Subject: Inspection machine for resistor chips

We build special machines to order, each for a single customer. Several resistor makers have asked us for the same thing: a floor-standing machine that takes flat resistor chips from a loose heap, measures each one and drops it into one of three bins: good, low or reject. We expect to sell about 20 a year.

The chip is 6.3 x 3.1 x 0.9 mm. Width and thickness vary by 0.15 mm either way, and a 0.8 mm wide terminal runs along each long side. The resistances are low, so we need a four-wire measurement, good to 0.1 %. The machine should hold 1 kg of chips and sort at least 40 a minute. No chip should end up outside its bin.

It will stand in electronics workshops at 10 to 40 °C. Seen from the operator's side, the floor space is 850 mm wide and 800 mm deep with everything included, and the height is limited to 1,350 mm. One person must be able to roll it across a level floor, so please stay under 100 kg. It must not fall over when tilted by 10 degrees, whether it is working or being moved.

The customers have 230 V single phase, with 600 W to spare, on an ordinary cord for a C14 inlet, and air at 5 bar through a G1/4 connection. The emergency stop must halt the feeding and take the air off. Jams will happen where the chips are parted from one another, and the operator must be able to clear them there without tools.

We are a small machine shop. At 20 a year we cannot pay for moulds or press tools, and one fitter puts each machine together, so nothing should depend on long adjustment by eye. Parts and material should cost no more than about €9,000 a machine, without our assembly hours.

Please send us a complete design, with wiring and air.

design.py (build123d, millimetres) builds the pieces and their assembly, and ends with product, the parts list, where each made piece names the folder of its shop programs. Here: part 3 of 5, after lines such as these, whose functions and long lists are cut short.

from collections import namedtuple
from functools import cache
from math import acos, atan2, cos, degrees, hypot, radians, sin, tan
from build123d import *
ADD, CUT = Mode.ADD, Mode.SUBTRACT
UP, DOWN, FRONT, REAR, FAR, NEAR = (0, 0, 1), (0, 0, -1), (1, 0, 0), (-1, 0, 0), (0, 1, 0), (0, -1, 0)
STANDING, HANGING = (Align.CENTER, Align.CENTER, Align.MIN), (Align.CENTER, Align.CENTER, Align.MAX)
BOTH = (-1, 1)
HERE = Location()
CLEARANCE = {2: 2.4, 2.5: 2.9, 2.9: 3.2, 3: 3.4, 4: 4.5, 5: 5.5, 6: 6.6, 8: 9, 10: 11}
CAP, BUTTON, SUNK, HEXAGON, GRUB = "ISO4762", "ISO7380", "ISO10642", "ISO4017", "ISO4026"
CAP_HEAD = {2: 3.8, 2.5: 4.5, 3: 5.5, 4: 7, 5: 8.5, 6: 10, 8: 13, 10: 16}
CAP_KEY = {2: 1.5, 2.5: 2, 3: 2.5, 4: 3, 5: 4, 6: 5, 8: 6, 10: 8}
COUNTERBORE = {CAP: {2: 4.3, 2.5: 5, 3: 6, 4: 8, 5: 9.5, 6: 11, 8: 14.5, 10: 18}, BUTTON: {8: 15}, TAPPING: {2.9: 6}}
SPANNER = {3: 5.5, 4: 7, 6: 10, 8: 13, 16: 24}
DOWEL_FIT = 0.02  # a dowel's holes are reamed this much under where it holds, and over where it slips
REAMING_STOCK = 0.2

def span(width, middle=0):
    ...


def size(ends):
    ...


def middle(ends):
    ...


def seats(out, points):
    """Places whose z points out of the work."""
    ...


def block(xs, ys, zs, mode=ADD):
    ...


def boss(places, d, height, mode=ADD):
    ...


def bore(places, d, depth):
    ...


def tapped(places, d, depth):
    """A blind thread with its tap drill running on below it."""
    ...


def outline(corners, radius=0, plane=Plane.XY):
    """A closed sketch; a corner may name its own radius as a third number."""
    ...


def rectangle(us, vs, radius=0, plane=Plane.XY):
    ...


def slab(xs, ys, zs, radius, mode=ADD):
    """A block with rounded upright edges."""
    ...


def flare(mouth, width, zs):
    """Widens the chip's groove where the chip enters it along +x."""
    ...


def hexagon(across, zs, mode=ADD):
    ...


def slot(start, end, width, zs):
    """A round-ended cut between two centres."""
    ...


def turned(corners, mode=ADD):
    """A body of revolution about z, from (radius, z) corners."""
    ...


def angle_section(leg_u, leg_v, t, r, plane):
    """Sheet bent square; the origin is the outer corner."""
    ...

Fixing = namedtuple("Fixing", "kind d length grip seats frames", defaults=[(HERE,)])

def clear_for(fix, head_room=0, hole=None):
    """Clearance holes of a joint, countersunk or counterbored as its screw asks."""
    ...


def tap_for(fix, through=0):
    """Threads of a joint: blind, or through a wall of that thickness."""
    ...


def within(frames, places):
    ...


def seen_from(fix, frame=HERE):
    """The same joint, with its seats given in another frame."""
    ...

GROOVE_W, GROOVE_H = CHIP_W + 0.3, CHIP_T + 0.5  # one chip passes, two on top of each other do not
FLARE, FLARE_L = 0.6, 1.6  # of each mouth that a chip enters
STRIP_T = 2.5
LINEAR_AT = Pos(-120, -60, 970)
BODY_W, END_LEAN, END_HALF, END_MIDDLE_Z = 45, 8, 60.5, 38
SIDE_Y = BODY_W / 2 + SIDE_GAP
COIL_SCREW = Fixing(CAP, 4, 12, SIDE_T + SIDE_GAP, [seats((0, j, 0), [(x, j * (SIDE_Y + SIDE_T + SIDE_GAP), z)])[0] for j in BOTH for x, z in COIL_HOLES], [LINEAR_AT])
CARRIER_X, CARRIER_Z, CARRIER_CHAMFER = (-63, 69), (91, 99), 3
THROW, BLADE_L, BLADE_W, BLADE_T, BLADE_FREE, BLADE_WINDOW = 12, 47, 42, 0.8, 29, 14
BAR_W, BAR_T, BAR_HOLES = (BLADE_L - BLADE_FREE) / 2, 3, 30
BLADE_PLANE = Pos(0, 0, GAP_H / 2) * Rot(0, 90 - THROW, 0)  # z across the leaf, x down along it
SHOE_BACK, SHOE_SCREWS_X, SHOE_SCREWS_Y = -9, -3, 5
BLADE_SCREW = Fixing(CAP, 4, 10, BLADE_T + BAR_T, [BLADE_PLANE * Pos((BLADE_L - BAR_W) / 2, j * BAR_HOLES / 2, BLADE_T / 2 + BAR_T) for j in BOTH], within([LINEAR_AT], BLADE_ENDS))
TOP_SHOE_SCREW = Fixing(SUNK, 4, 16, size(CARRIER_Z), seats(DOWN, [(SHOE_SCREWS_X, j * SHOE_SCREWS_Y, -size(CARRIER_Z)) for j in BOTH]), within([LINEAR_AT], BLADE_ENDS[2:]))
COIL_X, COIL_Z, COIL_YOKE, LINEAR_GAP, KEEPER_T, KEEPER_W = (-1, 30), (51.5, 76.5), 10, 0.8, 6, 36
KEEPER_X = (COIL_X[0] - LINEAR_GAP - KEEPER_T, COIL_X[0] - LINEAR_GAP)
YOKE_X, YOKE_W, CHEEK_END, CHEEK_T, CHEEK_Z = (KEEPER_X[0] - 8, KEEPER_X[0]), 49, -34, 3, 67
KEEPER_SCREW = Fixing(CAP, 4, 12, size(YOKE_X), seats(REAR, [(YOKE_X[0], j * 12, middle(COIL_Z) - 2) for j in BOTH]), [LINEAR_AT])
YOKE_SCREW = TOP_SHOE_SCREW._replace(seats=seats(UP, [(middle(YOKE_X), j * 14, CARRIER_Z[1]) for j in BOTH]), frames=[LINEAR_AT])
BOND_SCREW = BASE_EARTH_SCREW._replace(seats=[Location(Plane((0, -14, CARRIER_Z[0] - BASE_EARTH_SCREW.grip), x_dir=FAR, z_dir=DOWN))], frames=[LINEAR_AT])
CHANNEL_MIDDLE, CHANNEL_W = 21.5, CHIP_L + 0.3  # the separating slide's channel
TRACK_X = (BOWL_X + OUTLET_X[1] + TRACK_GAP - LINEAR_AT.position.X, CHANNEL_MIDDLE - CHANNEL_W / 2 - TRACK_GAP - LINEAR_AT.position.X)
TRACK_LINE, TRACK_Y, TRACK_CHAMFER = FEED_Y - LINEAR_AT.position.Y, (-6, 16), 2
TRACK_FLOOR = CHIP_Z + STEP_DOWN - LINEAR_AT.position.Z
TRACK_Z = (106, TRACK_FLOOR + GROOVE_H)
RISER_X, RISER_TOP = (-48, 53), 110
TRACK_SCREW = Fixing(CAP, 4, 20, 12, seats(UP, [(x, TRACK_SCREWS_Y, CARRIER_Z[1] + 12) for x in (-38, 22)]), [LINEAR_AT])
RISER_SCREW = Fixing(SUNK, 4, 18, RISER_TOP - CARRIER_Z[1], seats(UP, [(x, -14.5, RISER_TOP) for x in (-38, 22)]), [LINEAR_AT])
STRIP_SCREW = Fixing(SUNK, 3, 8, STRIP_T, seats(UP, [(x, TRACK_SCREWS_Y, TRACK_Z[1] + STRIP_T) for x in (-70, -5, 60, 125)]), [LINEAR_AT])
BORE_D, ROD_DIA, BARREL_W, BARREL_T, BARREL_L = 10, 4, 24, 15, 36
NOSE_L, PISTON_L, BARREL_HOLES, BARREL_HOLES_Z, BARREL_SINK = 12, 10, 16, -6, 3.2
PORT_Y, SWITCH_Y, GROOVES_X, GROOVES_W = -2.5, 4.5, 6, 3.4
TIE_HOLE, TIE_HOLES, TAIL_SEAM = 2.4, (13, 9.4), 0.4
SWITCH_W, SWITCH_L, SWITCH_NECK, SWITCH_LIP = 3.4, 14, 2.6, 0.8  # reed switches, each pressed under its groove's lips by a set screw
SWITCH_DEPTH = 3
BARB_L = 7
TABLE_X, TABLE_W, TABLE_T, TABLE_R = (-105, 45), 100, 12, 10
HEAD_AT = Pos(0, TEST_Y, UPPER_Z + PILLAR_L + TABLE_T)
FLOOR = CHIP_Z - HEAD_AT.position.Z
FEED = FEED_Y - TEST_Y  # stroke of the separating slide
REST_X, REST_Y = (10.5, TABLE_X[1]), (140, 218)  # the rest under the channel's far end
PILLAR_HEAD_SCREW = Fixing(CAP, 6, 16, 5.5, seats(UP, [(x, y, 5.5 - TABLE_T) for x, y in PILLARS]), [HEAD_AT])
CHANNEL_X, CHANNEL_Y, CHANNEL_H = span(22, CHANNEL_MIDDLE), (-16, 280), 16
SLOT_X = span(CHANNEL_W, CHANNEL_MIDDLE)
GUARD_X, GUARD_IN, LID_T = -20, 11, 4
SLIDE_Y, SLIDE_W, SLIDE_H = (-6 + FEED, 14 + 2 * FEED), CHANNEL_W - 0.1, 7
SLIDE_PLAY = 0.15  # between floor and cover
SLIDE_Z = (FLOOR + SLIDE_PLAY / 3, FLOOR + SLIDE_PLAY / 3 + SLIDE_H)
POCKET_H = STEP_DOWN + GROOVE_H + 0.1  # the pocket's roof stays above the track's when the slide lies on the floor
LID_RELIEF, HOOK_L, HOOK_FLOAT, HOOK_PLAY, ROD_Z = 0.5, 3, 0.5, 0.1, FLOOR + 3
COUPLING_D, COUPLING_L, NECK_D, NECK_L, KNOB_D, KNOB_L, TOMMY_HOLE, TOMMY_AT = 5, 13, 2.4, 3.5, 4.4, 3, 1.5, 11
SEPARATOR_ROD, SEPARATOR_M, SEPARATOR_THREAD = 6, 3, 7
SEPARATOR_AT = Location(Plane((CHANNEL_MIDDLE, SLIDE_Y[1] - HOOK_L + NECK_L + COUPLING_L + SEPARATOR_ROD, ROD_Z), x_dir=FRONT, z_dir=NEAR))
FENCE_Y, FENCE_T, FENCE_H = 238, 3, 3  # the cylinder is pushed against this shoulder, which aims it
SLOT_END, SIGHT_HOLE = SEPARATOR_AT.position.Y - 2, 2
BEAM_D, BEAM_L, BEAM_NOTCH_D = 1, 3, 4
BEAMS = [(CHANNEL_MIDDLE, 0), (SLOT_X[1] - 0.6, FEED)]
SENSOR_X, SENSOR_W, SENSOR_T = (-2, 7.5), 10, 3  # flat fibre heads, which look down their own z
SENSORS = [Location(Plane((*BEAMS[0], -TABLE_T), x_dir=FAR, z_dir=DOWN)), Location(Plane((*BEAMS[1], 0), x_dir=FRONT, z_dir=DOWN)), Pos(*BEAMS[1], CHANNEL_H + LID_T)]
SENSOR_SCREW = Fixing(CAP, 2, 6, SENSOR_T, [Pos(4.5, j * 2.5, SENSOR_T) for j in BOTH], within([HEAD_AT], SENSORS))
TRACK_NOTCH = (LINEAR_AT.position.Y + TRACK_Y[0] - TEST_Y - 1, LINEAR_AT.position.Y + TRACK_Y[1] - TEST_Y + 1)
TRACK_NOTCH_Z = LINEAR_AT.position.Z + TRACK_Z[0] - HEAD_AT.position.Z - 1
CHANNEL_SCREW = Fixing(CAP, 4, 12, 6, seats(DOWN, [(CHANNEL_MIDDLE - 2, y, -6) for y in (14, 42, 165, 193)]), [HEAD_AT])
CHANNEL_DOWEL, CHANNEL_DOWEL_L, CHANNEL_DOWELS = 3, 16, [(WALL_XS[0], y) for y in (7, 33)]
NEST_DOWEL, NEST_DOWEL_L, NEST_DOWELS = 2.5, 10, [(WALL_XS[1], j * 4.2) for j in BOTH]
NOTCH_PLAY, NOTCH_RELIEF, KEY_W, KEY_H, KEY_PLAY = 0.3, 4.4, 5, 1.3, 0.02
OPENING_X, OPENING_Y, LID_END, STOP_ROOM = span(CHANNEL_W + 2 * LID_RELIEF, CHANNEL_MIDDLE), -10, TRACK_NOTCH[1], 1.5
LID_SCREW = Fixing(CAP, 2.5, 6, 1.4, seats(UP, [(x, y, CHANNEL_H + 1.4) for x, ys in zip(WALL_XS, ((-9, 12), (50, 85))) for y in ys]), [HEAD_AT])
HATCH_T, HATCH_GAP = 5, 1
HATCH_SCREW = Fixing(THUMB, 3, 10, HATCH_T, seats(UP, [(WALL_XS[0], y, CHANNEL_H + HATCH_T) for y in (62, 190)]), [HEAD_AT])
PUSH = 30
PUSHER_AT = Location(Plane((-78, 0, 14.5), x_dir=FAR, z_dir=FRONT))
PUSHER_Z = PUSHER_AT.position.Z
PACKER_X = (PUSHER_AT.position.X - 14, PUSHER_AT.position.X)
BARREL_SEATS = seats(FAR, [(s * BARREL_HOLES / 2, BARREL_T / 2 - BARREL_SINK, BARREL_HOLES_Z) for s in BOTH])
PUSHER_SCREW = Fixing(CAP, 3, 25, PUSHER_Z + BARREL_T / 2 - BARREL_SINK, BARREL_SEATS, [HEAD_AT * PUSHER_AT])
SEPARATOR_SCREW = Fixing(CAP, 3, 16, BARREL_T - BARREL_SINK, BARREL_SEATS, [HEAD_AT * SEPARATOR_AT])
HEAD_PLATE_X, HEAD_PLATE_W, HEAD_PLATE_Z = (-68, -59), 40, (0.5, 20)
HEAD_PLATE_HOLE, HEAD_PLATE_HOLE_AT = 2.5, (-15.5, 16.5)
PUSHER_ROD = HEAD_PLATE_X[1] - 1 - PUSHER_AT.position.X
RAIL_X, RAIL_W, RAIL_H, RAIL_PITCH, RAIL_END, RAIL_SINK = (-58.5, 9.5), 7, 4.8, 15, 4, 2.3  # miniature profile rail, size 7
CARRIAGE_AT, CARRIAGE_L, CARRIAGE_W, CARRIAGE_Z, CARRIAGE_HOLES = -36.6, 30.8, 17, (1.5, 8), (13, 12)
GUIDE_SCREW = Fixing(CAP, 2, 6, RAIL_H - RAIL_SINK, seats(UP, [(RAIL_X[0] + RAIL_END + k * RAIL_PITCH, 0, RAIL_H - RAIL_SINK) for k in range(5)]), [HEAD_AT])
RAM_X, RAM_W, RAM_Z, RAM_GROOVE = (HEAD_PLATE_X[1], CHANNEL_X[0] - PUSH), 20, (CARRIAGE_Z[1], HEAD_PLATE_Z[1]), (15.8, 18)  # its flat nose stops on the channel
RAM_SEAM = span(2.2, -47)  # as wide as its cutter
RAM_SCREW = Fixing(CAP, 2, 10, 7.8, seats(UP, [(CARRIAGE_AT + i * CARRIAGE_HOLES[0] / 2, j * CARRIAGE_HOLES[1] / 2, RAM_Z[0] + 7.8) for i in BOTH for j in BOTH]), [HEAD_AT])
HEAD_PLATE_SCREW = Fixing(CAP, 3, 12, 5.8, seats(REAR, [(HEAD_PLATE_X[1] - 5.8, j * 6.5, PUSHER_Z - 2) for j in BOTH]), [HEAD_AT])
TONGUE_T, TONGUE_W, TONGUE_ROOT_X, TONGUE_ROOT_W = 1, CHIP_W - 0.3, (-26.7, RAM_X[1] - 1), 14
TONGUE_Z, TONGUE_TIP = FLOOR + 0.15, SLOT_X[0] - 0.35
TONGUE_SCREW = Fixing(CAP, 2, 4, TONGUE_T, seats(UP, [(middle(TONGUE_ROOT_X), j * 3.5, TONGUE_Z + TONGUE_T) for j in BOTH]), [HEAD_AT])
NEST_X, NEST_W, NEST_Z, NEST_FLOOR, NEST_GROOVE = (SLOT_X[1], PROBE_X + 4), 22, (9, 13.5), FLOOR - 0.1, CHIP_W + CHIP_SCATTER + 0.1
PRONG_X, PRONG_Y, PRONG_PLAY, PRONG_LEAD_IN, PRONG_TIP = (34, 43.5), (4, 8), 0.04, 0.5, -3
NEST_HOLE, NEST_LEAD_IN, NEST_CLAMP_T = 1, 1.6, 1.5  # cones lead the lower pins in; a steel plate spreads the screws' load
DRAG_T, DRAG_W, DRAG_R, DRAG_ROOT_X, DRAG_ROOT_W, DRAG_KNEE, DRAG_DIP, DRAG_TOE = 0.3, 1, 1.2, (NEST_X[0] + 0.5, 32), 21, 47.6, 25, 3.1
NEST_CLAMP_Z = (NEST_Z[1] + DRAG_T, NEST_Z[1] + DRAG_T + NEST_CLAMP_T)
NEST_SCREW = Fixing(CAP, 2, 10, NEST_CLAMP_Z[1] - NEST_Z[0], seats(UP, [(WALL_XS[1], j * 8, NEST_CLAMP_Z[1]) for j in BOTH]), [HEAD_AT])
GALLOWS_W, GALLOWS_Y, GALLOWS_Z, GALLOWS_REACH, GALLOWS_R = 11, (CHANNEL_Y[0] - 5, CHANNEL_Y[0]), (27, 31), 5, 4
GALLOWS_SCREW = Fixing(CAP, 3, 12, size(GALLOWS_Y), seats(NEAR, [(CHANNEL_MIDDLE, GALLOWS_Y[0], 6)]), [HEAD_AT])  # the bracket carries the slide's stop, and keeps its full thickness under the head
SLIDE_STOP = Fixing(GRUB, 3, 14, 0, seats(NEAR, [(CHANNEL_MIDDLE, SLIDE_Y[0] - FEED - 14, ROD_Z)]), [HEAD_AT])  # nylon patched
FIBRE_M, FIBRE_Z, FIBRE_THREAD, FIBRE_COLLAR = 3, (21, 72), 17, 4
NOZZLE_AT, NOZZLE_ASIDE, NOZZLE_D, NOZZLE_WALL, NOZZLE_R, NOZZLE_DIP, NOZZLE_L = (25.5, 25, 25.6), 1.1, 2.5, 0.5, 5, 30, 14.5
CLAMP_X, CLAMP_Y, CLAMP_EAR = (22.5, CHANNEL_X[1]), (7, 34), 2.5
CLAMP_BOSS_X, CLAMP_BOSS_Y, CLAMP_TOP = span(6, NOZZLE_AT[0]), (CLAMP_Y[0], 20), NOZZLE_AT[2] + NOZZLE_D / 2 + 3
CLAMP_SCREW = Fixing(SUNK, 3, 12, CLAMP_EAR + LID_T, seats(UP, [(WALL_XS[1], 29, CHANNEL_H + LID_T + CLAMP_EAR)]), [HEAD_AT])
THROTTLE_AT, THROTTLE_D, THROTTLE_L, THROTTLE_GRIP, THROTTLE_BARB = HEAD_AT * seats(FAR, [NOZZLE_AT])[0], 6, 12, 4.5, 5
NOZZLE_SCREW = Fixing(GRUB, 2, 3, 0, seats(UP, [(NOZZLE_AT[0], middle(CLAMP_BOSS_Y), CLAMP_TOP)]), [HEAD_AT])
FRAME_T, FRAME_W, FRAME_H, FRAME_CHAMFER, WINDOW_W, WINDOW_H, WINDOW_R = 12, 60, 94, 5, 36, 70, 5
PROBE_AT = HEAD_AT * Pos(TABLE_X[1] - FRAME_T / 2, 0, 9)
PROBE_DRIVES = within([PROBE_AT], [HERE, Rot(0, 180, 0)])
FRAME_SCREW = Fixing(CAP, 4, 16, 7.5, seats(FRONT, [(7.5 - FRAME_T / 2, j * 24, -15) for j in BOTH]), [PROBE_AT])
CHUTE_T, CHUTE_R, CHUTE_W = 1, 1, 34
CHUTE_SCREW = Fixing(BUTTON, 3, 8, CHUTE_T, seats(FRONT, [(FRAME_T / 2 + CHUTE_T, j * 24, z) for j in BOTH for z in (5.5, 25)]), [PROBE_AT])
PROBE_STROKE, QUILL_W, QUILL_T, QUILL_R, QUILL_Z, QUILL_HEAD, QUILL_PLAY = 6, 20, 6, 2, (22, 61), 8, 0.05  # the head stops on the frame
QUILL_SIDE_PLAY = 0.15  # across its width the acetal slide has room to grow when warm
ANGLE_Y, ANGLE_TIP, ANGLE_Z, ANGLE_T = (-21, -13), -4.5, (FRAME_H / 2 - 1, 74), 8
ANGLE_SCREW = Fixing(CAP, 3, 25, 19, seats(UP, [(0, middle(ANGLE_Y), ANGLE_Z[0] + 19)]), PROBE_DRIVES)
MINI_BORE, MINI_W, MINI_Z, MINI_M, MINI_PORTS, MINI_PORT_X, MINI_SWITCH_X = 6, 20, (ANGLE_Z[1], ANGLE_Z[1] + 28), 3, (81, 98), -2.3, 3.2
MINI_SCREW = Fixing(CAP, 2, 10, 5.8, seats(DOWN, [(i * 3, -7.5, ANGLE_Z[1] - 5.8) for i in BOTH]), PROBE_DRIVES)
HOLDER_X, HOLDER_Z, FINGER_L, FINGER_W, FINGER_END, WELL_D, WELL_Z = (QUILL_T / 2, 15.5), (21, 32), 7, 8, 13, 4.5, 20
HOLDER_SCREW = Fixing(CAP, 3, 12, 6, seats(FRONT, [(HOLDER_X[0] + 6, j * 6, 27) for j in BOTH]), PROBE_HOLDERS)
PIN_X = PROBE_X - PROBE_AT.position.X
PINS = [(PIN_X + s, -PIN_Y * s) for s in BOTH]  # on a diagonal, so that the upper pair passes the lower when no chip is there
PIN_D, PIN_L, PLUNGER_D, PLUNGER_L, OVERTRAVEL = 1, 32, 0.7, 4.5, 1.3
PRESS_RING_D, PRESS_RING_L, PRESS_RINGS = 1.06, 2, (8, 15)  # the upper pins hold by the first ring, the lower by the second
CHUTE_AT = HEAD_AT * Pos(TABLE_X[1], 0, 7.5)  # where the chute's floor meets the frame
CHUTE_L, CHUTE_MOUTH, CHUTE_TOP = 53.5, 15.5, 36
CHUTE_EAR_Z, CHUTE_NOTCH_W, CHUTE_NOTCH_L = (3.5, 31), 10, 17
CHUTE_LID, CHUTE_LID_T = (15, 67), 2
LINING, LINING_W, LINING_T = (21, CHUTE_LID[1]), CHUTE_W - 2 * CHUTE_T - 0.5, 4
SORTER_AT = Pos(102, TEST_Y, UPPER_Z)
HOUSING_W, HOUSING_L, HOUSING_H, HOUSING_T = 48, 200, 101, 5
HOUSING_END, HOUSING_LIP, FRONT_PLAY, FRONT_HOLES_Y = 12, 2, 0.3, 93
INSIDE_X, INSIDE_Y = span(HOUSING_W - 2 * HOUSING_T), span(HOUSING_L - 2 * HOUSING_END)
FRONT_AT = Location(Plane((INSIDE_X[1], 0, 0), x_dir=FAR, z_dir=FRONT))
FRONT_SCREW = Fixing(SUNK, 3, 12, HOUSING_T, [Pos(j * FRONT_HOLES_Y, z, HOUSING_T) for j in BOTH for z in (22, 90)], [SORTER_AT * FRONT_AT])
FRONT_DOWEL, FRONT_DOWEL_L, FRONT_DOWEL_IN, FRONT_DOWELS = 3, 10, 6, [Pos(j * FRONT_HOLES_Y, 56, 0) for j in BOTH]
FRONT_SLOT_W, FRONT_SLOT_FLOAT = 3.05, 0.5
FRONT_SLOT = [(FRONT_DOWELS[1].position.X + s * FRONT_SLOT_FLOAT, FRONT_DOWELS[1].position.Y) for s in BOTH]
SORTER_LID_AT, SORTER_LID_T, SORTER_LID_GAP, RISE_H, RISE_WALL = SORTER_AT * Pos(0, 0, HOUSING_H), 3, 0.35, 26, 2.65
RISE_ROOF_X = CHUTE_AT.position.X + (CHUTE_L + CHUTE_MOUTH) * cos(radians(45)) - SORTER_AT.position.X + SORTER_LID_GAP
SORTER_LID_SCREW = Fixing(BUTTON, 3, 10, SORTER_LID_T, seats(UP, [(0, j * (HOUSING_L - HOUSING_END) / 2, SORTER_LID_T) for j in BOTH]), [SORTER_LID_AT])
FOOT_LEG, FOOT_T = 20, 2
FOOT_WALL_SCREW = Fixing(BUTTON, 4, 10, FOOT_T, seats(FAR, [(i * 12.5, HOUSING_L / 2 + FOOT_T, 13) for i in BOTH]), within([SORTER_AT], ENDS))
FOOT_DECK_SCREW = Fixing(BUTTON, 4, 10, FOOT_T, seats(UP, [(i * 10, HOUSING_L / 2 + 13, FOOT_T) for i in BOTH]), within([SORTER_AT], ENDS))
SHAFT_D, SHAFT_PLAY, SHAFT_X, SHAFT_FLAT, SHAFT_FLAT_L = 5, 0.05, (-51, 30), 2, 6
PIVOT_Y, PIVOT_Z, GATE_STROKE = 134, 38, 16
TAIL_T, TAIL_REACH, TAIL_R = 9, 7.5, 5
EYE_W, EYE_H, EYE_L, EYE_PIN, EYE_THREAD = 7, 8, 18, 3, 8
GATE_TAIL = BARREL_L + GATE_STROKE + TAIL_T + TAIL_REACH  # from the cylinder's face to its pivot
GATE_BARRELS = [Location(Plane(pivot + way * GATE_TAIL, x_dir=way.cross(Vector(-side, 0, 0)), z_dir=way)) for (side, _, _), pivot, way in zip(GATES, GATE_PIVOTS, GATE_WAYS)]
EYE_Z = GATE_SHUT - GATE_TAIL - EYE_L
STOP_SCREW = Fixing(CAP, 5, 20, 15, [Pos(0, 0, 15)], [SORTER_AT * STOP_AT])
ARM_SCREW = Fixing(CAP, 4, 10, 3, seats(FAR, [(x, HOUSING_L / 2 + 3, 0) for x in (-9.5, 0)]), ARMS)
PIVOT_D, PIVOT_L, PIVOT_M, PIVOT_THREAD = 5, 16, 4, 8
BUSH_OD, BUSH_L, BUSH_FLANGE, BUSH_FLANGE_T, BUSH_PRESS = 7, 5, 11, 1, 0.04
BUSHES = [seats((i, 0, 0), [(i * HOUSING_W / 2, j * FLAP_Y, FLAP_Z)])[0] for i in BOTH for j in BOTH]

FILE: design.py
def make_spring_shoe():
    top = (BLADE_PLANE * Pos(BLADE_FREE / 2, 0, -BLADE_T / 2)).position
    toe = top.X + top.Z * tan(radians(THROW))
    with BuildPart() as shoe:
        extrude(outline([(toe, 0), (top.X, top.Z), (SHOE_BACK, top.Z), (SHOE_BACK, 0)], plane=Plane.XZ), amount=BLADE_W / 2, both=True)
        tap_for(BLADE_SCREW)
        tap_for(TOP_SHOE_SCREW, through=top.Z)
    return shoe.part


def make_linear_leaf():
    with BuildPart() as leaf:
        slab(span(BLADE_L), span(BLADE_W), span(BLADE_T), 1)
        with GridLocations(BLADE_L - BAR_W, BAR_HOLES, 2, 2):
            Hole(CLEARANCE[BLADE_SCREW.d] / 2)
        slab(span(BLADE_FREE + 4), span(BLADE_WINDOW), span(2 * BLADE_T), 2, CUT)  # sets the stiffness, and passes the cord guide
    return leaf.part


def make_clamp_bar():
    with BuildPart() as bar:
        slab(span(BAR_W), span(BLADE_W), (0, BAR_T), 1)
        with GridLocations(0, BAR_HOLES, 1, 2):
            Hole(CLEARANCE[BLADE_SCREW.d] / 2)
    return bar.part


def make_linear_magnet():
    with BuildPart() as magnet:
        block((COIL_X[1] - COIL_YOKE, COIL_X[1]), span(2 * SIDE_Y), COIL_Z)
        for y in (-15, 0, 15):
            block(COIL_X, span(6 if y else 10, y), span(16, middle(COIL_Z)))
        extrude(rectangle(span(23), COIL_Z, 3, Plane.YZ.offset(COIL_X[0] + 2)), amount=size(COIL_X) - COIL_YOKE - 2)
        bore([seat * Pos(0, 0, -COIL_SCREW.grip) for seat in COIL_SCREW.seats], COIL_SCREW.d, 7)
    return magnet.part


def make_linear_armature():
    with BuildPart() as armature:
        block(KEEPER_X, span(KEEPER_W), span(16, middle(COIL_Z)))
        tap_for(KEEPER_SCREW, through=KEEPER_T)
    return armature.part


def make_armature_yoke():
    inside = YOKE_W / 2 - CHEEK_T
    with BuildPart() as yoke:
        block((CHEEK_END, YOKE_X[1]), span(YOKE_W), (COIL_Z[0] + 3, CARRIER_Z[0]))
        slab((CHEEK_END - 10, YOKE_X[0]), span(2 * inside), (0, CARRIER_Z[0]), 4.2, CUT)
        block((CHEEK_END, YOKE_X[0]), span(YOKE_W), (0, CHEEK_Z), CUT)
        clear_for(KEEPER_SCREW)
        tap_for(YOKE_SCREW)
    return yoke.part


def make_carrier():
    with BuildPart() as carrier:
        block(CARRIER_X, span(BODY_W), CARRIER_Z)
        chamfer(carrier.edges().filter_by(Axis.Y).group_by(Axis.Z)[0].sort_by(Axis.X)[0], CARRIER_CHAMFER)
        clear_for(seen_from(TOP_SHOE_SCREW, LINEAR_AT))
        clear_for(YOKE_SCREW)
        for fix in (TRACK_SCREW, RISER_SCREW, BOND_SCREW):
            tap_for(fix, through=size(CARRIER_Z))
    return carrier.part


def make_track_riser():
    with BuildPart() as riser:
        block(RISER_X, span(BODY_W), (CARRIER_Z[1], RISER_TOP))
        block(RISER_X, (TRACK_Y[0], BODY_W), (TRACK_Z[0], RISER_TOP), CUT)
        for fix in (TRACK_SCREW, RISER_SCREW):
            clear_for(fix)
    return riser.part


def track_outline(far, z):
    (x0, x1), near, c = TRACK_X, TRACK_Y[0], TRACK_CHAMFER
    return outline([(x0, near), (x1 - c, near), (x1, near + c), (x1, far - c), (x1 - c, far), (x0, far)], plane=Plane.XY.offset(z))


def make_track(grinding_stock=0):
    floor, low, top = TRACK_FLOOR + grinding_stock, TRACK_Z[0] - grinding_stock, TRACK_Z[1] + grinding_stock
    with BuildPart() as track:
        extrude(track_outline(TRACK_Y[1], low), amount=top - low)
        block(TRACK_X, span(GROOVE_W, TRACK_LINE), (floor, top), CUT)
        flare((TRACK_X[0], TRACK_LINE), GROOVE_W, (TRACK_FLOOR, top))
        clear_for(TRACK_SCREW, size(TRACK_Z))
        bore(STRIP_SCREW.seats, STRIP_SCREW.d, STRIP_T + top - low)
    return track.part


def make_track_strip():  # leaves the groove's far edge open, to see and free a jam
    with BuildPart() as strip:
        extrude(track_outline(TRACK_LINE + 1, TRACK_Z[1]), amount=STRIP_T)
        clear_for(STRIP_SCREW)
    return strip.part


# ================================================================ cylinders
def ports(stroke):
    return seats(FRONT, [(BARREL_W / 2, PORT_Y, z) for z in (-NOSE_L - 1.5, -NOSE_L - PISTON_L - stroke + 1.5)])


def switch_profile(at, xs, mode=CUT, lift=0):
    """The section of a reed switch and of its groove."""
    side = [(SWITCH_NECK / 2, 0), (SWITCH_NECK / 2, -SWITCH_LIP), (SWITCH_W / 2, -SWITCH_LIP), (SWITCH_W / 2, lift - SWITCH_DEPTH)]
    extrude(outline(side + [(-y, z) for y, z in side[::-1]], plane=Plane(at * Location(Plane.YZ.offset(middle(xs))))), amount=size(xs) / 2, both=True, mode=mode)


def barrel(stroke, with_eye=False):
    length = BARREL_L + stroke
    with BuildPart() as body:
        slab(span(BARREL_W), span(BARREL_T), (-length, 0), 0.8)
        bore([(0, 0, -NOSE_L)], BORE_D, PISTON_L + stroke)
        bore([HERE], ROD_DIA + 0.06, NOSE_L)
        bore(ports(stroke), 5, 4)  # M5 ports
        bore(ports(stroke), 1.5, BARREL_W / 2)
        bore(BARREL_SEATS, CLEARANCE[3], BARREL_T)
        boss(BARREL_SEATS, COUNTERBORE[CAP][3], BARREL_SINK, CUT)
        for i in BOTH:
            for j in BOTH:
                block(span(GROOVES_W, i * GROOVES_X), span(2, j * BARREL_T / 2), (-length, 0), CUT)
        bore(seats(REAR, [(-BARREL_W / 2, j * 4.5, BARREL_HOLES_Z) for j in BOTH]), 2.5, 0.8)  # plugs
        if with_eye:
            extrude(outline([(-BARREL_W / 2, -length), (-BARREL_W / 2, -length - TAIL_T), (-TAIL_R, -length - TAIL_T), (-TAIL_R, -GATE_TAIL - TAIL_R, TAIL_R - 0.01), (TAIL_R, -GATE_TAIL - TAIL_R, TAIL_R - 0.01),
                             (TAIL_R, -length - TAIL_T), (BARREL_W / 2, -length - TAIL_T), (BARREL_W / 2, -length)], plane=Plane.XZ), amount=BARREL_T / 2, both=True)
            bore(seats(FAR, [(0, BARREL_T / 2, -GATE_TAIL)]), PIVOT_D + 0.05, BARREL_T)
            tail_screws = seats(DOWN, [(i * (BARREL_W / 2 + TAIL_R) / 2, 0, -length - TAIL_T) for i in BOTH])
            bore(tail_screws, COUNTERBORE[CAP][2], 2.5)
            boss(within(tail_screws, [Pos(0, 0, -2.5)]), CAP_HEAD[2], 2)
            bore(tail_screws, CAP_KEY[2], 1.5)
            with BuildSketch(Plane.XY.offset(-length)):  # seam of the eye's plate
                Rectangle(BARREL_W, BARREL_T)
                Rectangle(BARREL_W - 2 * TAIL_SEAM, BARREL_T - 2 * TAIL_SEAM, mode=CUT)
            extrude(amount=TAIL_SEAM, mode=CUT)
        else:
            bore([(x, y, 0) for x in span(TIE_HOLES[0]) for y in span(TIE_HOLES[1])], TIE_HOLE, length)
        switch_profile(switch_on(HERE, 0), (-length - TAIL_T, -NOSE_L + 2))
    return body.part


def piston(stroke, out, thread_d=ROD_DIA, thread_l=0):
    """Drawn with the rod in; it then stands this far out of the barrel."""
    back = -NOSE_L - PISTON_L - stroke
    with BuildPart() as rod:
        boss([(0, 0, back)], BORE_D - 0.06, PISTON_L)
        boss([(0, 0, back)], ROD_DIA, out - back)
        if thread_l:
            boss([(0, 0, out)], thread_d, thread_l)
    return rod.part


def make_separator_cylinder():
    return barrel(FEED)


def make_separator_piston():
    return piston(FEED, SEPARATOR_ROD, SEPARATOR_M, SEPARATOR_THREAD)


def make_pusher_cylinder():
    return barrel(PUSH)


def make_pusher_piston():
    return piston(PUSH, PUSHER_ROD)


def make_gate_cylinder():
    return barrel(GATE_STROKE, with_eye=True)


def make_gate_piston():
    return piston(GATE_STROKE, EYE_Z + EYE_THREAD - 1)


MINI_PORT_SEATS = seats(FAR, [(MINI_PORT_X, MINI_W / 2, z) for z in MINI_PORTS])

MINI_GROOVES = (3.5, -2.5)
MINI_ROOM = (MINI_Z[0] + 6, MINI_Z[1] - 3)
MINI_OPEN = middle(MINI_ROOM) + PROBE_STROKE / 2  # the reed switch lies beside the piston's middle when the probe is open
MINI_SWITCH_AT = Location(Plane((MINI_SWITCH_X, MINI_W / 2, MINI_OPEN), x_dir=UP, z_dir=FAR))
MINI_ROD_END = QUILL_Z[1] - 6


def make_probe_cylinder():
    with BuildPart() as body:
        slab(span(FRAME_T), span(MINI_W), MINI_Z, 0.6)
        boss([(0, 0, MINI_ROOM[0])], MINI_BORE, size(MINI_ROOM), CUT)
        boss([(0, 0, MINI_Z[0])], ROD_DIA + 0.06, 6, CUT)
        bore(MINI_PORT_SEATS, MINI_M, 3.5)
        bore(MINI_PORT_SEATS, 1, MINI_W / 2)
        switch_profile(MINI_SWITCH_AT, span(2 * size(MINI_Z)))
        for i in BOTH:
            for y in MINI_GROOVES:
                block(span(1.6, i * FRAME_T / 2), span(2, y), MINI_Z, CUT)
        bore(seats(FRONT, [(FRAME_T / 2, -7, z) for z in (MINI_Z[0] + 8, MINI_Z[1] - 3.5)]), 2.7, FRAME_T)
        bore([seat * Pos(0, 0, -MINI_SCREW.grip) for seat in MINI_SCREW.seats], MINI_SCREW.d, 5)
    return body.part


def make_probe_piston():
    shoulder = QUILL_Z[1] + 4
    with BuildPart() as rod:
        boss([(0, 0, MINI_ROOM[0] + PROBE_STROKE)], MINI_BORE - 0.06, size(MINI_ROOM) - PROBE_STROKE)
        boss([(0, 0, shoulder)], ROD_DIA, MINI_ROOM[1] - shoulder)
        hexagon(SPANNER[MINI_M], span(2.5, shoulder + 3))
        boss([(0, 0, MINI_ROD_END)], MINI_M, shoulder - MINI_ROD_END)
    return rod.part


def barb(thread, across, hose):
    with BuildPart() as fitting:
        hexagon(across, (0, 3))
        boss([(0, 0, -3)], thread, 3)
        boss([(0, 0, 3)], hose + 1, BARB_L - 3)
        Hole(hose / 4)
    return fitting.part


def make_hose_fitting():
    return barb(5, 7, 3)


def make_small_hose_fitting():
    return barb(MINI_M, 4.5, 3)


def make_reed_switch():  # its lead leaves along z
    with BuildPart() as switch:
        switch_profile(HERE, span(SWITCH_L), ADD, 0.2)
        tap_for(SWITCH_SCREW, through=SWITCH_DEPTH)
    return switch.part


def switch_on(barrel_at, z):
    return barrel_at * Location(Plane((BARREL_W / 2, SWITCH_Y, z), x_dir=UP, z_dir=FRONT))


SWITCHES = [
    *[switch_on(HEAD_AT * at, z) for at, stroke in ((SEPARATOR_AT, FEED), (PUSHER_AT, PUSH)) for z in (-NOSE_L - 9, -NOSE_L - stroke - 2)],
    *within(PROBE_DRIVES, [MINI_SWITCH_AT]), *[switch_on(at, -NOSE_L - GATE_STROKE - 2) for at in GATE_BARRELS]]
SWITCH_SCREW = Fixing(GRUB, 2, SWITCH_DEPTH, 0, [Pos(SWITCH_L / 2 - 2, 0, 0)], SWITCHES)
FITTINGS = [*within([HEAD_AT * SEPARATOR_AT], ports(FEED)), *within([HEAD_AT * PUSHER_AT], ports(PUSH)), *within(GATE_BARRELS, ports(GATE_STROKE))]


# ================================================================ test head
def only(fix, first, last):
    return fix._replace(seats=fix.seats[first:last])


def sensor_screw(k):
    return SENSOR_SCREW._replace(seats=within([SENSORS[k]], SENSOR_SCREW.seats))


def make_test_table():
    seat, half, relief = TABLE_X[1] - FRAME_T, (FRAME_W + NOTCH_PLAY) / 2, NOTCH_RELIEF / 3
    with BuildPart() as table:
        slab(TABLE_X, span(TABLE_W), (-TABLE_T, 0), TABLE_R)
        block((seat, TABLE_X[1]), span(2 * half), (-TABLE_T, 0), CUT)
        bore([(seat + relief, j * (half - relief), 0) for j in BOTH], NOTCH_RELIEF, TABLE_T)
        bore(CHANNEL_DOWELS, CHANNEL_DOWEL - DOWEL_FIT, TABLE_T)
        bore(BEAMS[:1], SIGHT_HOLE, TABLE_T)
        tap_for(sensor_screw(0))
        clear_for(only(PILLAR_HEAD_SCREW, 0, 4), TABLE_T)
        clear_for(only(CHANNEL_SCREW, 0, 2), TABLE_T)
        tap_for(GUIDE_SCREW)
        tap_for(seen_from(PUSHER_SCREW, HEAD_AT))
        tap_for(seen_from(FRAME_SCREW, HEAD_AT))
    return table.part


def make_channel_rest():
    with BuildPart() as rest:
        slab(REST_X, REST_Y, (-TABLE_T, 0), TABLE_R - 0.5)
        clear_for(only(PILLAR_HEAD_SCREW, 4, 6), TABLE_T)
        clear_for(only(CHANNEL_SCREW, 2, 4), TABLE_T)
    return rest.part


def guarded_outline(far_end, z):
    """The two guards between which the pusher runs, and these corners beyond them."""
    (x0, x1), near = CHANNEL_X, CHANNEL_Y[0]
    return outline([(GUARD_X, near), (x1, near), *far_end, (GUARD_X, -near), (GUARD_X, GUARD_IN), (x0, GUARD_IN, 3.2), (x0, -GUARD_IN, 3.2), (GUARD_X, -GUARD_IN)], plane=Plane.XY.offset(z))


def make_channel():
    (x0, x1), (near, far), pad, fence = CHANNEL_X, CHANNEL_Y, ROD_Z - BARREL_T / 2, CHANNEL_MIDDLE - BARREL_W / 2
    with BuildPart() as channel:
        extrude(guarded_outline([(x1, far), (fence - FENCE_T, far), (fence - FENCE_T, FENCE_Y), (x0, FENCE_Y, 3.2), (x0, -near, 3.2)], 0), amount=CHANNEL_H)
        block((GUARD_X, x1), (SLOT_END, far), (pad, CHANNEL_H), CUT)
        block((fence - FENCE_T, fence), (FENCE_Y, far), (pad, pad + FENCE_H))
        block(SLOT_X, CHANNEL_Y, (FLOOR, CHANNEL_H), CUT)
        block((CHANNEL_X[0], SLOT_X[0]), span(GROOVE_W), (FLOOR, CHANNEL_H), CUT)
        slab((0, SLOT_X[0]), TRACK_NOTCH, (TRACK_NOTCH_Z, FLOOR), 2.2, CUT)
        block((0, SLOT_X[0]), TRACK_NOTCH, (FLOOR, CHANNEL_H), CUT)
        x, y = SLOT_X[0], TRACK_NOTCH[0]  # a lead-in nudges the chip's tail home as the slide sets off
        extrude(outline([(x, y), (x - FLARE, y), (x, y - FLARE_L)], plane=Plane.XY.offset(FLOOR)), amount=CHANNEL_H, mode=CUT)
        slab((SLOT_X[1], 40), span(NEST_W), (NEST_Z[0], FLOOR), 2.2, CUT)
        block((SLOT_X[1], 40), span(NEST_W), (FLOOR, CHANNEL_H), CUT)
        for fix in (CHANNEL_SCREW, LID_SCREW, HATCH_SCREW, CLAMP_SCREW, NEST_SCREW, GALLOWS_SCREW, sensor_screw(1)):
            tap_for(fix)
        boss(CHANNEL_DOWELS, CHANNEL_DOWEL + DOWEL_FIT, CHANNEL_H, CUT)
        boss(NEST_DOWELS, NEST_DOWEL - DOWEL_FIT, NEST_Z[0], CUT)
        boss(BEAMS, SIGHT_HOLE, FLOOR - BEAM_L, CUT)
        with Locations(*[(x, y, FLOOR - BEAM_L) for x, y in BEAMS]):  # the drill's point
            Cone(SIGHT_HOLE / 2, BEAM_D / 2, 0.3 * (SIGHT_HOLE - BEAM_D), align=STANDING, mode=CUT)
        boss(BEAMS, BEAM_D, FLOOR, CUT)
        tap_for(seen_from(SEPARATOR_SCREW, HEAD_AT), through=pad)
    return channel.part


def make_channel_lid():
    rear, front = OPENING_X
    with BuildPart() as lid:
        extrude(guarded_outline([(CHANNEL_X[1], LID_END), (front, LID_END), (front, OPENING_Y, 3.2), (rear, OPENING_Y, 3.2), (rear, -CHANNEL_Y[0])], CHANNEL_H), amount=LID_T)
        block(OPENING_X, CHANNEL_Y, (CHANNEL_H, CHANNEL_H + STOP_ROOM), CUT)
        clear_for(LID_SCREW, LID_T)
        bore(CLAMP_SCREW.seats, CLEARANCE[CLAMP_SCREW.d], CLAMP_SCREW.grip)
        boss(NEST_SCREW.seats, COUNTERBORE[CAP][NEST_SCREW.d], 2 * LID_T, CUT)
        tap_for(sensor_screw(2), through=LID_T)
    return lid.part


def make_channel_cover():
    (x0, x1), near, knee = CHANNEL_X, HATCH_GAP - CHANNEL_Y[0], LID_END + HATCH_GAP
    with BuildPart() as cover:
        extrude(outline([(x0, near), (CHANNEL_MIDDLE, near), (CHANNEL_MIDDLE, knee, 3.2), (x1, knee), (x1, SLOT_END), (x0, SLOT_END)], plane=Plane.XY.offset(CHANNEL_H)), amount=HATCH_T)
        block(OPENING_X, CHANNEL_Y, (CHANNEL_H, FLOOR + SLIDE_H + SLIDE_PLAY), CUT)
        block((x0, CHANNEL_MIDDLE), TRACK_NOTCH, (CHANNEL_H, CHANNEL_H + STOP_ROOM), CUT)
        clear_for(HATCH_SCREW)
    return cover.part


def make_separating_slide(grinding_stock=0):
    width, height, roof, hook = SLIDE_W + 2 * grinding_stock, SLIDE_H + 2 * grinding_stock, SLIDE_Z[0] + POCKET_H, SLIDE_Y[1] - HOOK_L
    with BuildPart() as slide:
        slab(span(width, CHANNEL_MIDDLE), SLIDE_Y, span(height, middle(SLIDE_Z)), 0.5)
        block(CHANNEL_X, span(GROOVE_W, FEED), (0, roof), CUT)  # takes one chip
        x, half = CHANNEL_MIDDLE - SLIDE_W / 2, GROOVE_W / 2  # the mouth's cams push the nose of the next chip back into the track
        side = [(x - 1, half + FLARE_L), (x, half + FLARE_L), (x + FLARE, half)]
        extrude(outline([(u, FEED - v) for u, v in side] + [(u, FEED + v) for u, v in side[::-1]]), amount=roof, mode=CUT)
        bore([(CHANNEL_MIDDLE, FEED, SLIDE_Z[1] + grinding_stock)], SIGHT_HOLE, height)
        bore([(BEAMS[1][0] + (BEAM_NOTCH_D - BEAM_D) / 2 - SLIDE_PLAY, FEED, SLIDE_Z[1] + grinding_stock)], BEAM_NOTCH_D, height)
        block(CHANNEL_X, (hook - KNOB_L - HOOK_PLAY, hook), (0, ROD_Z + KNOB_D / 2 + HOOK_FLOAT), CUT)
        block(span(NECK_D + 2 * HOOK_FLOAT, CHANNEL_MIDDLE), (hook, SLIDE_Y[1]), (0, ROD_Z + NECK_D / 2 + HOOK_FLOAT), CUT)
    return slide.part


def make_rod_coupling():  # it seats on the rod's shoulder at z = 0
    neck, knob = COUPLING_L + NECK_L, COUPLING_L + NECK_L + KNOB_L
    with BuildPart() as coupling:
        turned([(0, 0), (COUPLING_D / 2, 0), (COUPLING_D / 2, COUPLING_L), (NECK_D / 2, COUPLING_L), (NECK_D / 2, neck), (KNOB_D / 2, neck), (KNOB_D / 2, knob - 0.3), (KNOB_D / 2 - 0.3, knob), (0, knob)])
        tapped(seats(DOWN, [(0, 0, 0)]), SEPARATOR_M, SEPARATOR_THREAD + 1)
        bore(seats(FAR, [(0, COUPLING_D / 2, TOMMY_AT)]), TOMMY_HOLE, COUPLING_D)
    return coupling.part


def make_cylinder_packer():
    with BuildPart() as packer:
        block(PACKER_X, span(BARREL_W), (0, PUSHER_Z - BARREL_T / 2))
        clear_for(seen_from(PUSHER_SCREW, HEAD_AT))
    return packer.part


def guide_section(play):
    side = [(3.5, 0), (3.5, 2.2), (2.9, 2.8), (2.9, 3.3), (3.5, 3.8), (3.5, RAIL_H)]
    side = [(y + play, z + play * (z == RAIL_H)) for y, z in side]
    return outline(side + [(-y, z) for y, z in side[::-1]], plane=Plane.YZ.offset(RAIL_X[0]))


def make_guide_rail():
    with BuildPart() as rail:
        extrude(guide_section(0), amount=size(RAIL_X))
        clear_for(GUIDE_SCREW, RAIL_SINK)
    return rail.part


def make_guide_carriage():
    with BuildPart() as carriage:
        block(span(CARRIAGE_L - 9, CARRIAGE_AT), span(CARRIAGE_W), CARRIAGE_Z)
        block(span(CARRIAGE_L, CARRIAGE_AT), span(CARRIAGE_W - 0.5), (CARRIAGE_Z[0], CARRIAGE_Z[1] - 0.3))  # end caps
        extrude(guide_section(0.1), amount=size(RAIL_X), mode=CUT)
        tap_for(RAM_SCREW, through=2.5)
    return carriage.part


def make_pusher_plate():
    with BuildPart() as plate:
        block(HEAD_PLATE_X, span(HEAD_PLATE_W), HEAD_PLATE_Z)
        extrude(rectangle(span(RAIL_W + 3), (-5, RAIL_H + 1.2), 2.2, Plane.YZ.offset(HEAD_PLATE_X[0])), amount=size(HEAD_PLATE_X), mode=CUT)
        clear_for(HEAD_PLATE_SCREW, size(HEAD_PLATE_X))
        bore(seats(REAR, [(HEAD_PLATE_X[0], 0, PUSHER_Z)]), ROD_DIA, size(HEAD_PLATE_X))
        bore(seats(REAR, [(HEAD_PLATE_X[0], *HEAD_PLATE_HOLE_AT)]), HEAD_PLATE_HOLE, size(HEAD_PLATE_X))
    return plate.part


def make_pusher_ram():
    with BuildPart() as ram:
        block(RAM_X, span(RAM_W), RAM_Z)
        chamfer(ram.edges().filter_by(Axis.Z).group_by(Axis.X)[-1], 2.4)
        slab((TONGUE_ROOT_X[0] - 0.1, 0), span(TONGUE_ROOT_W + 0.2), (TONGUE_Z, RAM_Z[1]), 1.6, CUT)
        for j in BOTH:
            block(RAM_X, span(1, j * RAM_W / 2), RAM_GROOVE, CUT)
            block(RAM_SEAM, span(1, j * RAM_W / 2), RAM_Z, CUT)
        clear_for(RAM_SCREW, size(RAM_Z))
        tap_for(HEAD_PLATE_SCREW)
        tap_for(TONGUE_SCREW, through=TONGUE_Z - RAM_Z[0])
    return ram.part


def make_pusher_blade():
    (x0, x1), root, w = TONGUE_ROOT_X, TONGUE_ROOT_W / 2, TONGUE_W / 2
    side = [(x0, root, 2), (x1, root), (x1, w, 0.8), (TONGUE_TIP, w)]
    with BuildPart() as blade:
        extrude(outline(side + [(c[0], -c[1], *c[2:]) for c in side[::-1]], plane=Plane.XY.offset(TONGUE_Z)), amount=TONGUE_T)
        clear_for(TONGUE_SCREW)
    return blade.part


def make_nest():
    (x0, x1), w, (root, horn), (nose, outer), lead = NEST_X, NEST_W / 2 - 0.05, PRONG_X, PRONG_Y, PRONG_LEAD_IN
    side = [(x0, w, 2.5), (horn, w), (horn, outer + lead), (horn - 2 * lead, outer), (root, outer, 1.6), (root, nose, 1.6), (x1 - 2 * lead, nose), (x1, nose - lead)]
    with BuildPart() as nest:
        extrude(outline(side + [(c[0], -c[1], *c[2:]) for c in side[::-1]], plane=Plane.XY.offset(NEST_Z[0])), amount=size(NEST_Z))
        block(NEST_X, span(NEST_GROOVE), (NEST_FLOOR, NEST_Z[1]), CUT)
        flare((x0, 0), NEST_GROOVE, (NEST_FLOOR, NEST_Z[1]))
        with Locations(*[(x + PROBE_AT.position.X, j * y, NEST_Z[0]) for x, y in PINS for j in BOTH]):
            Cylinder(NEST_HOLE / 2, size(NEST_Z), align=STANDING, mode=CUT)
            Cone(NEST_LEAD_IN / 2, NEST_HOLE / 2, (NEST_LEAD_IN - NEST_HOLE) / 2, align=STANDING, mode=CUT)
        boss(NEST_DOWELS, NEST_DOWEL + DOWEL_FIT, NEST_Z[1], CUT)
        clear_for(NEST_SCREW)
    return nest.part


def make_drag_finger():
    (x0, x1), z, t, root = DRAG_ROOT_X, NEST_Z[1], DRAG_T, DRAG_ROOT_W / 2
    toe = [(Pos(DRAG_KNEE, 0, z) * Rot(0, DRAG_DIP, 0) * Pos(DRAG_TOE, 0, up)).position for up in (0, t)]
    side = [(x0, root, 1), (x1, root, 1), (x1, DRAG_W / 2, 1), (NEST_X[1], DRAG_W / 2)]
    with BuildPart() as finger:
        extrude(outline([(x0, z), (DRAG_KNEE, z, DRAG_R), *[(at.X, at.Z) for at in toe], (DRAG_KNEE + t * tan(radians(DRAG_DIP / 2)), z + t, DRAG_R + t), (x0, z + t)], plane=Plane.XZ), amount=root, both=True)
        extrude(outline(side + [(c[0], -c[1], *c[2:]) for c in side[::-1]]), amount=CHANNEL_H, both=True, mode=Mode.INTERSECT)
        boss(NEST_DOWELS, NEST_DOWEL + 0.05, CHANNEL_H, CUT)
        clear_for(NEST_SCREW)
    return finger.part


def make_nest_clamp():
    with BuildPart() as clamp:
        slab(DRAG_ROOT_X, span(DRAG_ROOT_W), NEST_CLAMP_Z, 1)
        boss(NEST_DOWELS, NEST_DOWEL + 0.2, CHANNEL_H, CUT)
        clear_for(NEST_SCREW)
    return clamp.part


def make_sensor_bracket():
    (y0, y1), (z0, z1) = GALLOWS_Y, GALLOWS_Z
    with BuildPart() as bracket:
        extrude(outline([(y0, 0), (y1, 0), (y1, z0, 2.2), (GALLOWS_REACH, z0), (GALLOWS_REACH, z1), (y0, z1, GALLOWS_R)], plane=Plane.YZ.offset(CHANNEL_MIDDLE)), amount=GALLOWS_W / 2, both=True)
        clear_for(GALLOWS_SCREW)
        bore(seats(NEAR, [(CHANNEL_MIDDLE, y0, ROD_Z)]), SLIDE_STOP.d, size(GALLOWS_Y))
        bore([(CHANNEL_MIDDLE, 0, z1)], FIBRE_M, size(GALLOWS_Z))
    return bracket.part


def make_fibre_head():  # its tip is z = 0
    with BuildPart() as head:
        boss([HERE], FIBRE_M, FIBRE_THREAD)
        boss([(0, 0, FIBRE_THREAD)], FIBRE_M - 0.2, size(FIBRE_Z) - FIBRE_THREAD)
        hexagon(FIBRE_COLLAR, (FIBRE_THREAD, FIBRE_THREAD + 3))
    return head.part


def make_flat_fibre_head():
    with BuildPart() as head:
        slab(SENSOR_X, span(SENSOR_W), (0, SENSOR_T), 1)
        boss([HERE], BEAM_D, 0.3, CUT)  # window
        clear_for(SENSOR_SCREW)
    return head.part


def make_jet_throttle():  # the nozzle's end lies on z = 0
    r, pipe, end = THROTTLE_D / 2, NOZZLE_D / 2, THROTTLE_L + THROTTLE_BARB
    with BuildPart() as throttle:
        turned([(pipe, -THROTTLE_GRIP), (r, -THROTTLE_GRIP), (r, THROTTLE_L), (1.3, THROTTLE_L), (1.3, end - 2), (1.8, end - 2), (1.2, end), (0, end), (0, 0), (pipe, 0)])
        boss([THROTTLE_AT.inverse() * Pos((THROTTLE_AT * Pos(0, 0, THROTTLE_L / 2)).position)], 4, THROTTLE_D)  # needle
        Hole(pipe - NOZZLE_WALL)
    return throttle.part


NOZZLE_KNEE, NOZZLE_WAY = Vector(NOZZLE_AT[0], NOZZLE_ASIDE, NOZZLE_AT[2]), Vector(cos(radians(NOZZLE_DIP)), 0, -sin(radians(NOZZLE_DIP)))


def make_air_nozzle():
    with BuildPart() as nozzle:
        with BuildLine():
            FilletPolyline(NOZZLE_AT, NOZZLE_KNEE, NOZZLE_KNEE + NOZZLE_WAY * (NOZZLE_R + NOZZLE_L), radius=NOZZLE_R)
        with BuildSketch(Plane(NOZZLE_AT, z_dir=NEAR)):
            Circle(NOZZLE_D / 2)
            Circle(NOZZLE_D / 2 - NOZZLE_WALL, mode=CUT)
        sweep()
    return nozzle.part


def make_nozzle_clamp():
    low = CHANNEL_H + LID_T
    with BuildPart() as clamp:
        block(CLAMP_X, CLAMP_Y, (low, low + CLAMP_EAR))
        block(CLAMP_BOSS_X, CLAMP_BOSS_Y, (low, CLAMP_TOP))
        bore(seats(NEAR, [(NOZZLE_AT[0], CLAMP_Y[0], NOZZLE_AT[2])]), NOZZLE_D + 0.1, size(CLAMP_BOSS_Y))
        tap_for(NOZZLE_SCREW, through=CLAMP_TOP - NOZZLE_AT[2])
        clear_for(CLAMP_SCREW)
    return clamp.part


def make_test_frame():
    with BuildPart() as frame:
        block(span(FRAME_T), span(FRAME_W), span(FRAME_H))
        chamfer(frame.edges().filter_by(Axis.X), FRAME_CHAMFER)
        extrude(rectangle(span(WINDOW_W), span(WINDOW_H), WINDOW_R, Plane.YZ), amount=FRAME_T, both=True, mode=CUT)
        slab(span(QUILL_T + QUILL_PLAY), span(QUILL_W + QUILL_SIDE_PLAY), span(FRAME_H), QUILL_R - 0.4, CUT)
        for end in BOTH:  # seats that clock the cylinder brackets
            block(span(FRAME_T), span(size(ANGLE_Y) + 0.1, middle(ANGLE_Y)), span(2 * (FRAME_H / 2 - ANGLE_Z[0]), end * FRAME_H / 2), CUT)
        clear_for(FRAME_SCREW, FRAME_T)
        tap_for(CHUTE_SCREW, through=FRAME_T)
        tap_for(seen_from(ANGLE_SCREW, PROBE_AT))
    return frame.part


def make_probe_slide():
    top, prong = QUILL_Z[1], span(size(PRONG_Y) - PRONG_PLAY, -middle(PRONG_Y))
    with BuildPart() as slide:
        slab(span(QUILL_T), span(QUILL_W), (PRONG_TIP, top), QUILL_R)
        for beside in ((-QUILL_W, prong[0]), (prong[1], QUILL_W)):
            extrude(rectangle(beside, (-top, QUILL_Z[0]), 2.2, Plane.YZ), amount=QUILL_T, both=True, mode=CUT)
        slab(span(FRAME_T), span(QUILL_W), (top - QUILL_HEAD, top), QUILL_R)
        extrude(rectangle(span(KEY_W + KEY_PLAY), (0, HOLDER_Z[1] + KEY_W / 2), 2.2, Plane.YZ.offset(QUILL_T / 2)), amount=-KEY_H - 0.2, mode=CUT)  # keyway for the pin holder
        tapped([(0, 0, top)], MINI_M, top - MINI_ROD_END + 1)
        tap_for(HOLDER_SCREW, through=QUILL_T)
    return slide.part


def make_cylinder_bracket():
    (y0, y1), (z0, z1) = ANGLE_Y, ANGLE_Z
    with BuildPart() as bracket:
        extrude(outline([(y0, z0), (y1, z0), (y1, z1 - ANGLE_T, 2.2), (ANGLE_TIP, z1 - ANGLE_T), (ANGLE_TIP, z1), (y0, z1)], plane=Plane.YZ), amount=FRAME_T / 2, both=True)
        clear_for(ANGLE_SCREW, size(ANGLE_Z))
        clear_for(MINI_SCREW, ANGLE_T)
    return bracket.part


def make_pin_holder():
    with BuildPart() as holder:
        block(HOLDER_X, span(QUILL_W), HOLDER_Z)
        block((HOLDER_X[0] - KEY_H, HOLDER_X[0]), span(KEY_W), HOLDER_Z)
        block(span(FINGER_L, PIN_X), span(FINGER_W), (FINGER_END, HOLDER_Z[0]))
        boss([(PIN_X, 0, WELL_Z)], WELL_D, HOLDER_Z[1], CUT)
        boss([(x, y, FINGER_END) for x, y in PINS], PIN_D, WELL_Z - FINGER_END, CUT)
        clear_for(HOLDER_SCREW, size(HOLDER_X))
    return holder.part


def make_spring_pin():  # its tip is z = 0
    r = PLUNGER_D / 2
    with BuildPart() as pin:
        turned([(0, 0), (r, r), (r, PLUNGER_L), (PIN_D / 2, PLUNGER_L), (PIN_D / 2, PIN_L), (0, PIN_L)])
        boss([(0, 0, z - PRESS_RING_L / 2) for z in PRESS_RINGS], PRESS_RING_D, PRESS_RING_L)
    return pin.part


CHUTE_SLOPE = Rot(0, 45, 0)  # x down the floor, z square to it


def make_chute():
    t, half, bend = CHUTE_T, CHUTE_W / 2, CHUTE_T + CHUTE_R
    end = (CHUTE_SLOPE * Pos(CHUTE_L, 0, 0)).position
    lip = (CHUTE_SLOPE * Pos(CHUTE_L, 0, CHUTE_MOUTH)).position
    wall = [(bend, -bend), (end.X, end.Z), (lip.X, lip.Z), (lip.X, CHUTE_TOP - lip.X), (bend, CHUTE_TOP - bend)]
    channel = [(-half, 0, bend), (half, 0, bend), (half, 40), (half - t, 40), (half - t, t, CHUTE_R), (t - half, t, CHUTE_R), (t - half, 40), (-half, 40)]
    with BuildPart() as chute:
        extrude(outline(channel, plane=Plane(CHUTE_SLOPE * Location(Plane.YZ.offset(-30)))), amount=CHUTE_L + 30)
        extrude(outline(wall, plane=Plane.XZ), amount=half, both=True, mode=Mode.INTERSECT)
        with Locations(CHUTE_SLOPE):  # square top edge, and the notch for the lower probe
            Box(12, CHUTE_W + 2, 2 * bend + 1, align=(Align.CENTER, Align.CENTER, Align.CENTER), mode=CUT)
            Box(2 * CHUTE_NOTCH_L, CHUTE_NOTCH_W, 4 * t, mode=CUT)
        for side in BOTH:  # ears that bolt to the frame
            foot = CHUTE_EAR_Z[0] if side > 0 else CHUTE_EAR_Z[1]
            extrude(angle_section(bend + 1, FRAME_W / 2 - half + t, t, CHUTE_R, Plane((0, side * (half - t), foot), x_dir=FRONT, z_dir=(0, 0, side))), amount=size(CHUTE_EAR_Z))
        clear_for(seen_from(CHUTE_SCREW, CHUTE_AT))
    return chute.part


def make_chute_lid():
    with BuildPart() as lid:
        slab(CHUTE_LID, span(CHUTE_W), (0, CHUTE_LID_T), 1)
    return lid.part


def make_chute_lining():
    with BuildPart() as lining:
        slab(LINING, span(LINING_W), (-LINING_T, 0), 1)
    return lining.part

# ================================================================ sorter
def make_sorter_housing():
    with BuildPart() as housing:
        block(span(HOUSING_W), span(HOUSING_L), (0, HOUSING_H))
        block(INSIDE_X, INSIDE_Y, (0, HOUSING_H), CUT)
        block((INSIDE_X[1], HOUSING_W / 2), span(HOUSING_L - 2 * HOUSING_LIP), (0, HOUSING_H), CUT)
        bore(BUSHES[:2], BUSH_OD, HOUSING_T)
        bore(within([FRONT_AT], FRONT_DOWELS), FRONT_DOWEL - DOWEL_FIT, FRONT_DOWEL_IN + 1)
        bore(within([FRONT_AT], FRONT_DOWELS), FRONT_DOWEL - REAMING_STOCK, FRONT_DOWEL_IN + 3)
        tap_for(seen_from(FRONT_SCREW, SORTER_AT))
        tap_for(seen_from(SORTER_LID_SCREW, SORTER_AT))
        tap_for(seen_from(STOP_SCREW, SORTER_AT), through=HOUSING_T)
        for fix in (FOOT_WALL_SCREW, ARM_SCREW):
            tap_for(seen_from(fix, SORTER_AT), through=HOUSING_END)
    return housing.part


def make_sorter_cover():  # flat: y is up
    with BuildPart() as cover:
        block(span(HOUSING_L - 2 * (HOUSING_LIP + FRONT_PLAY)), (0, HOUSING_H), (0, HOUSING_T))
        bore(within([FRONT_AT.inverse()], BUSHES[2:]), BUSH_OD, HOUSING_T)
        boss(FRONT_DOWELS[:1], FRONT_DOWEL + DOWEL_FIT, HOUSING_T, CUT)
        slot(*FRONT_SLOT, FRONT_SLOT_W, (0, HOUSING_T))
        clear_for(FRONT_SCREW)
    return cover.part


def make_sorter_lid():  # its underside is z = 0
    inside = CHUTE_W / 2 + SORTER_LID_GAP
    rise = span(2 * (inside + RISE_WALL))
    with BuildPart() as lid:
        block(span(HOUSING_W), span(HOUSING_L), (0, SORTER_LID_T))
        block(span(HOUSING_W), rise, (0, RISE_H))
        block((RISE_ROOF_X, HOUSING_W / 2), rise, (0, RISE_H + SORTER_LID_T))
        slab((-HOUSING_W, INSIDE_X[1]), span(2 * inside), (0, RISE_H), 3.2, CUT)  # open toward the chute
        clear_for(SORTER_LID_SCREW)
    return lid.part


def make_sorter_foot():
    with BuildPart() as foot:
        extrude(angle_section(FOOT_LEG, FOOT_LEG, FOOT_T, FOOT_T, Plane((0, HOUSING_L / 2, 0), x_dir=FAR, z_dir=FRONT)), amount=HOUSING_W / 2, both=True)
        for fix in (FOOT_WALL_SCREW, FOOT_DECK_SCREW):
            clear_for(fix)
    return foot.part


def make_flap_bush():
    r, end = (BUSH_OD + BUSH_PRESS) / 2, BUSH_FLANGE_T - BUSH_L
    with BuildPart() as bush:
        turned([(SHAFT_D / 2, BUSH_FLANGE_T), (BUSH_FLANGE / 2, BUSH_FLANGE_T), (BUSH_FLANGE / 2, 0), (r, 0), (r, end + 0.5), (r - 0.3, end), (SHAFT_D / 2, end)])
    return bush.part
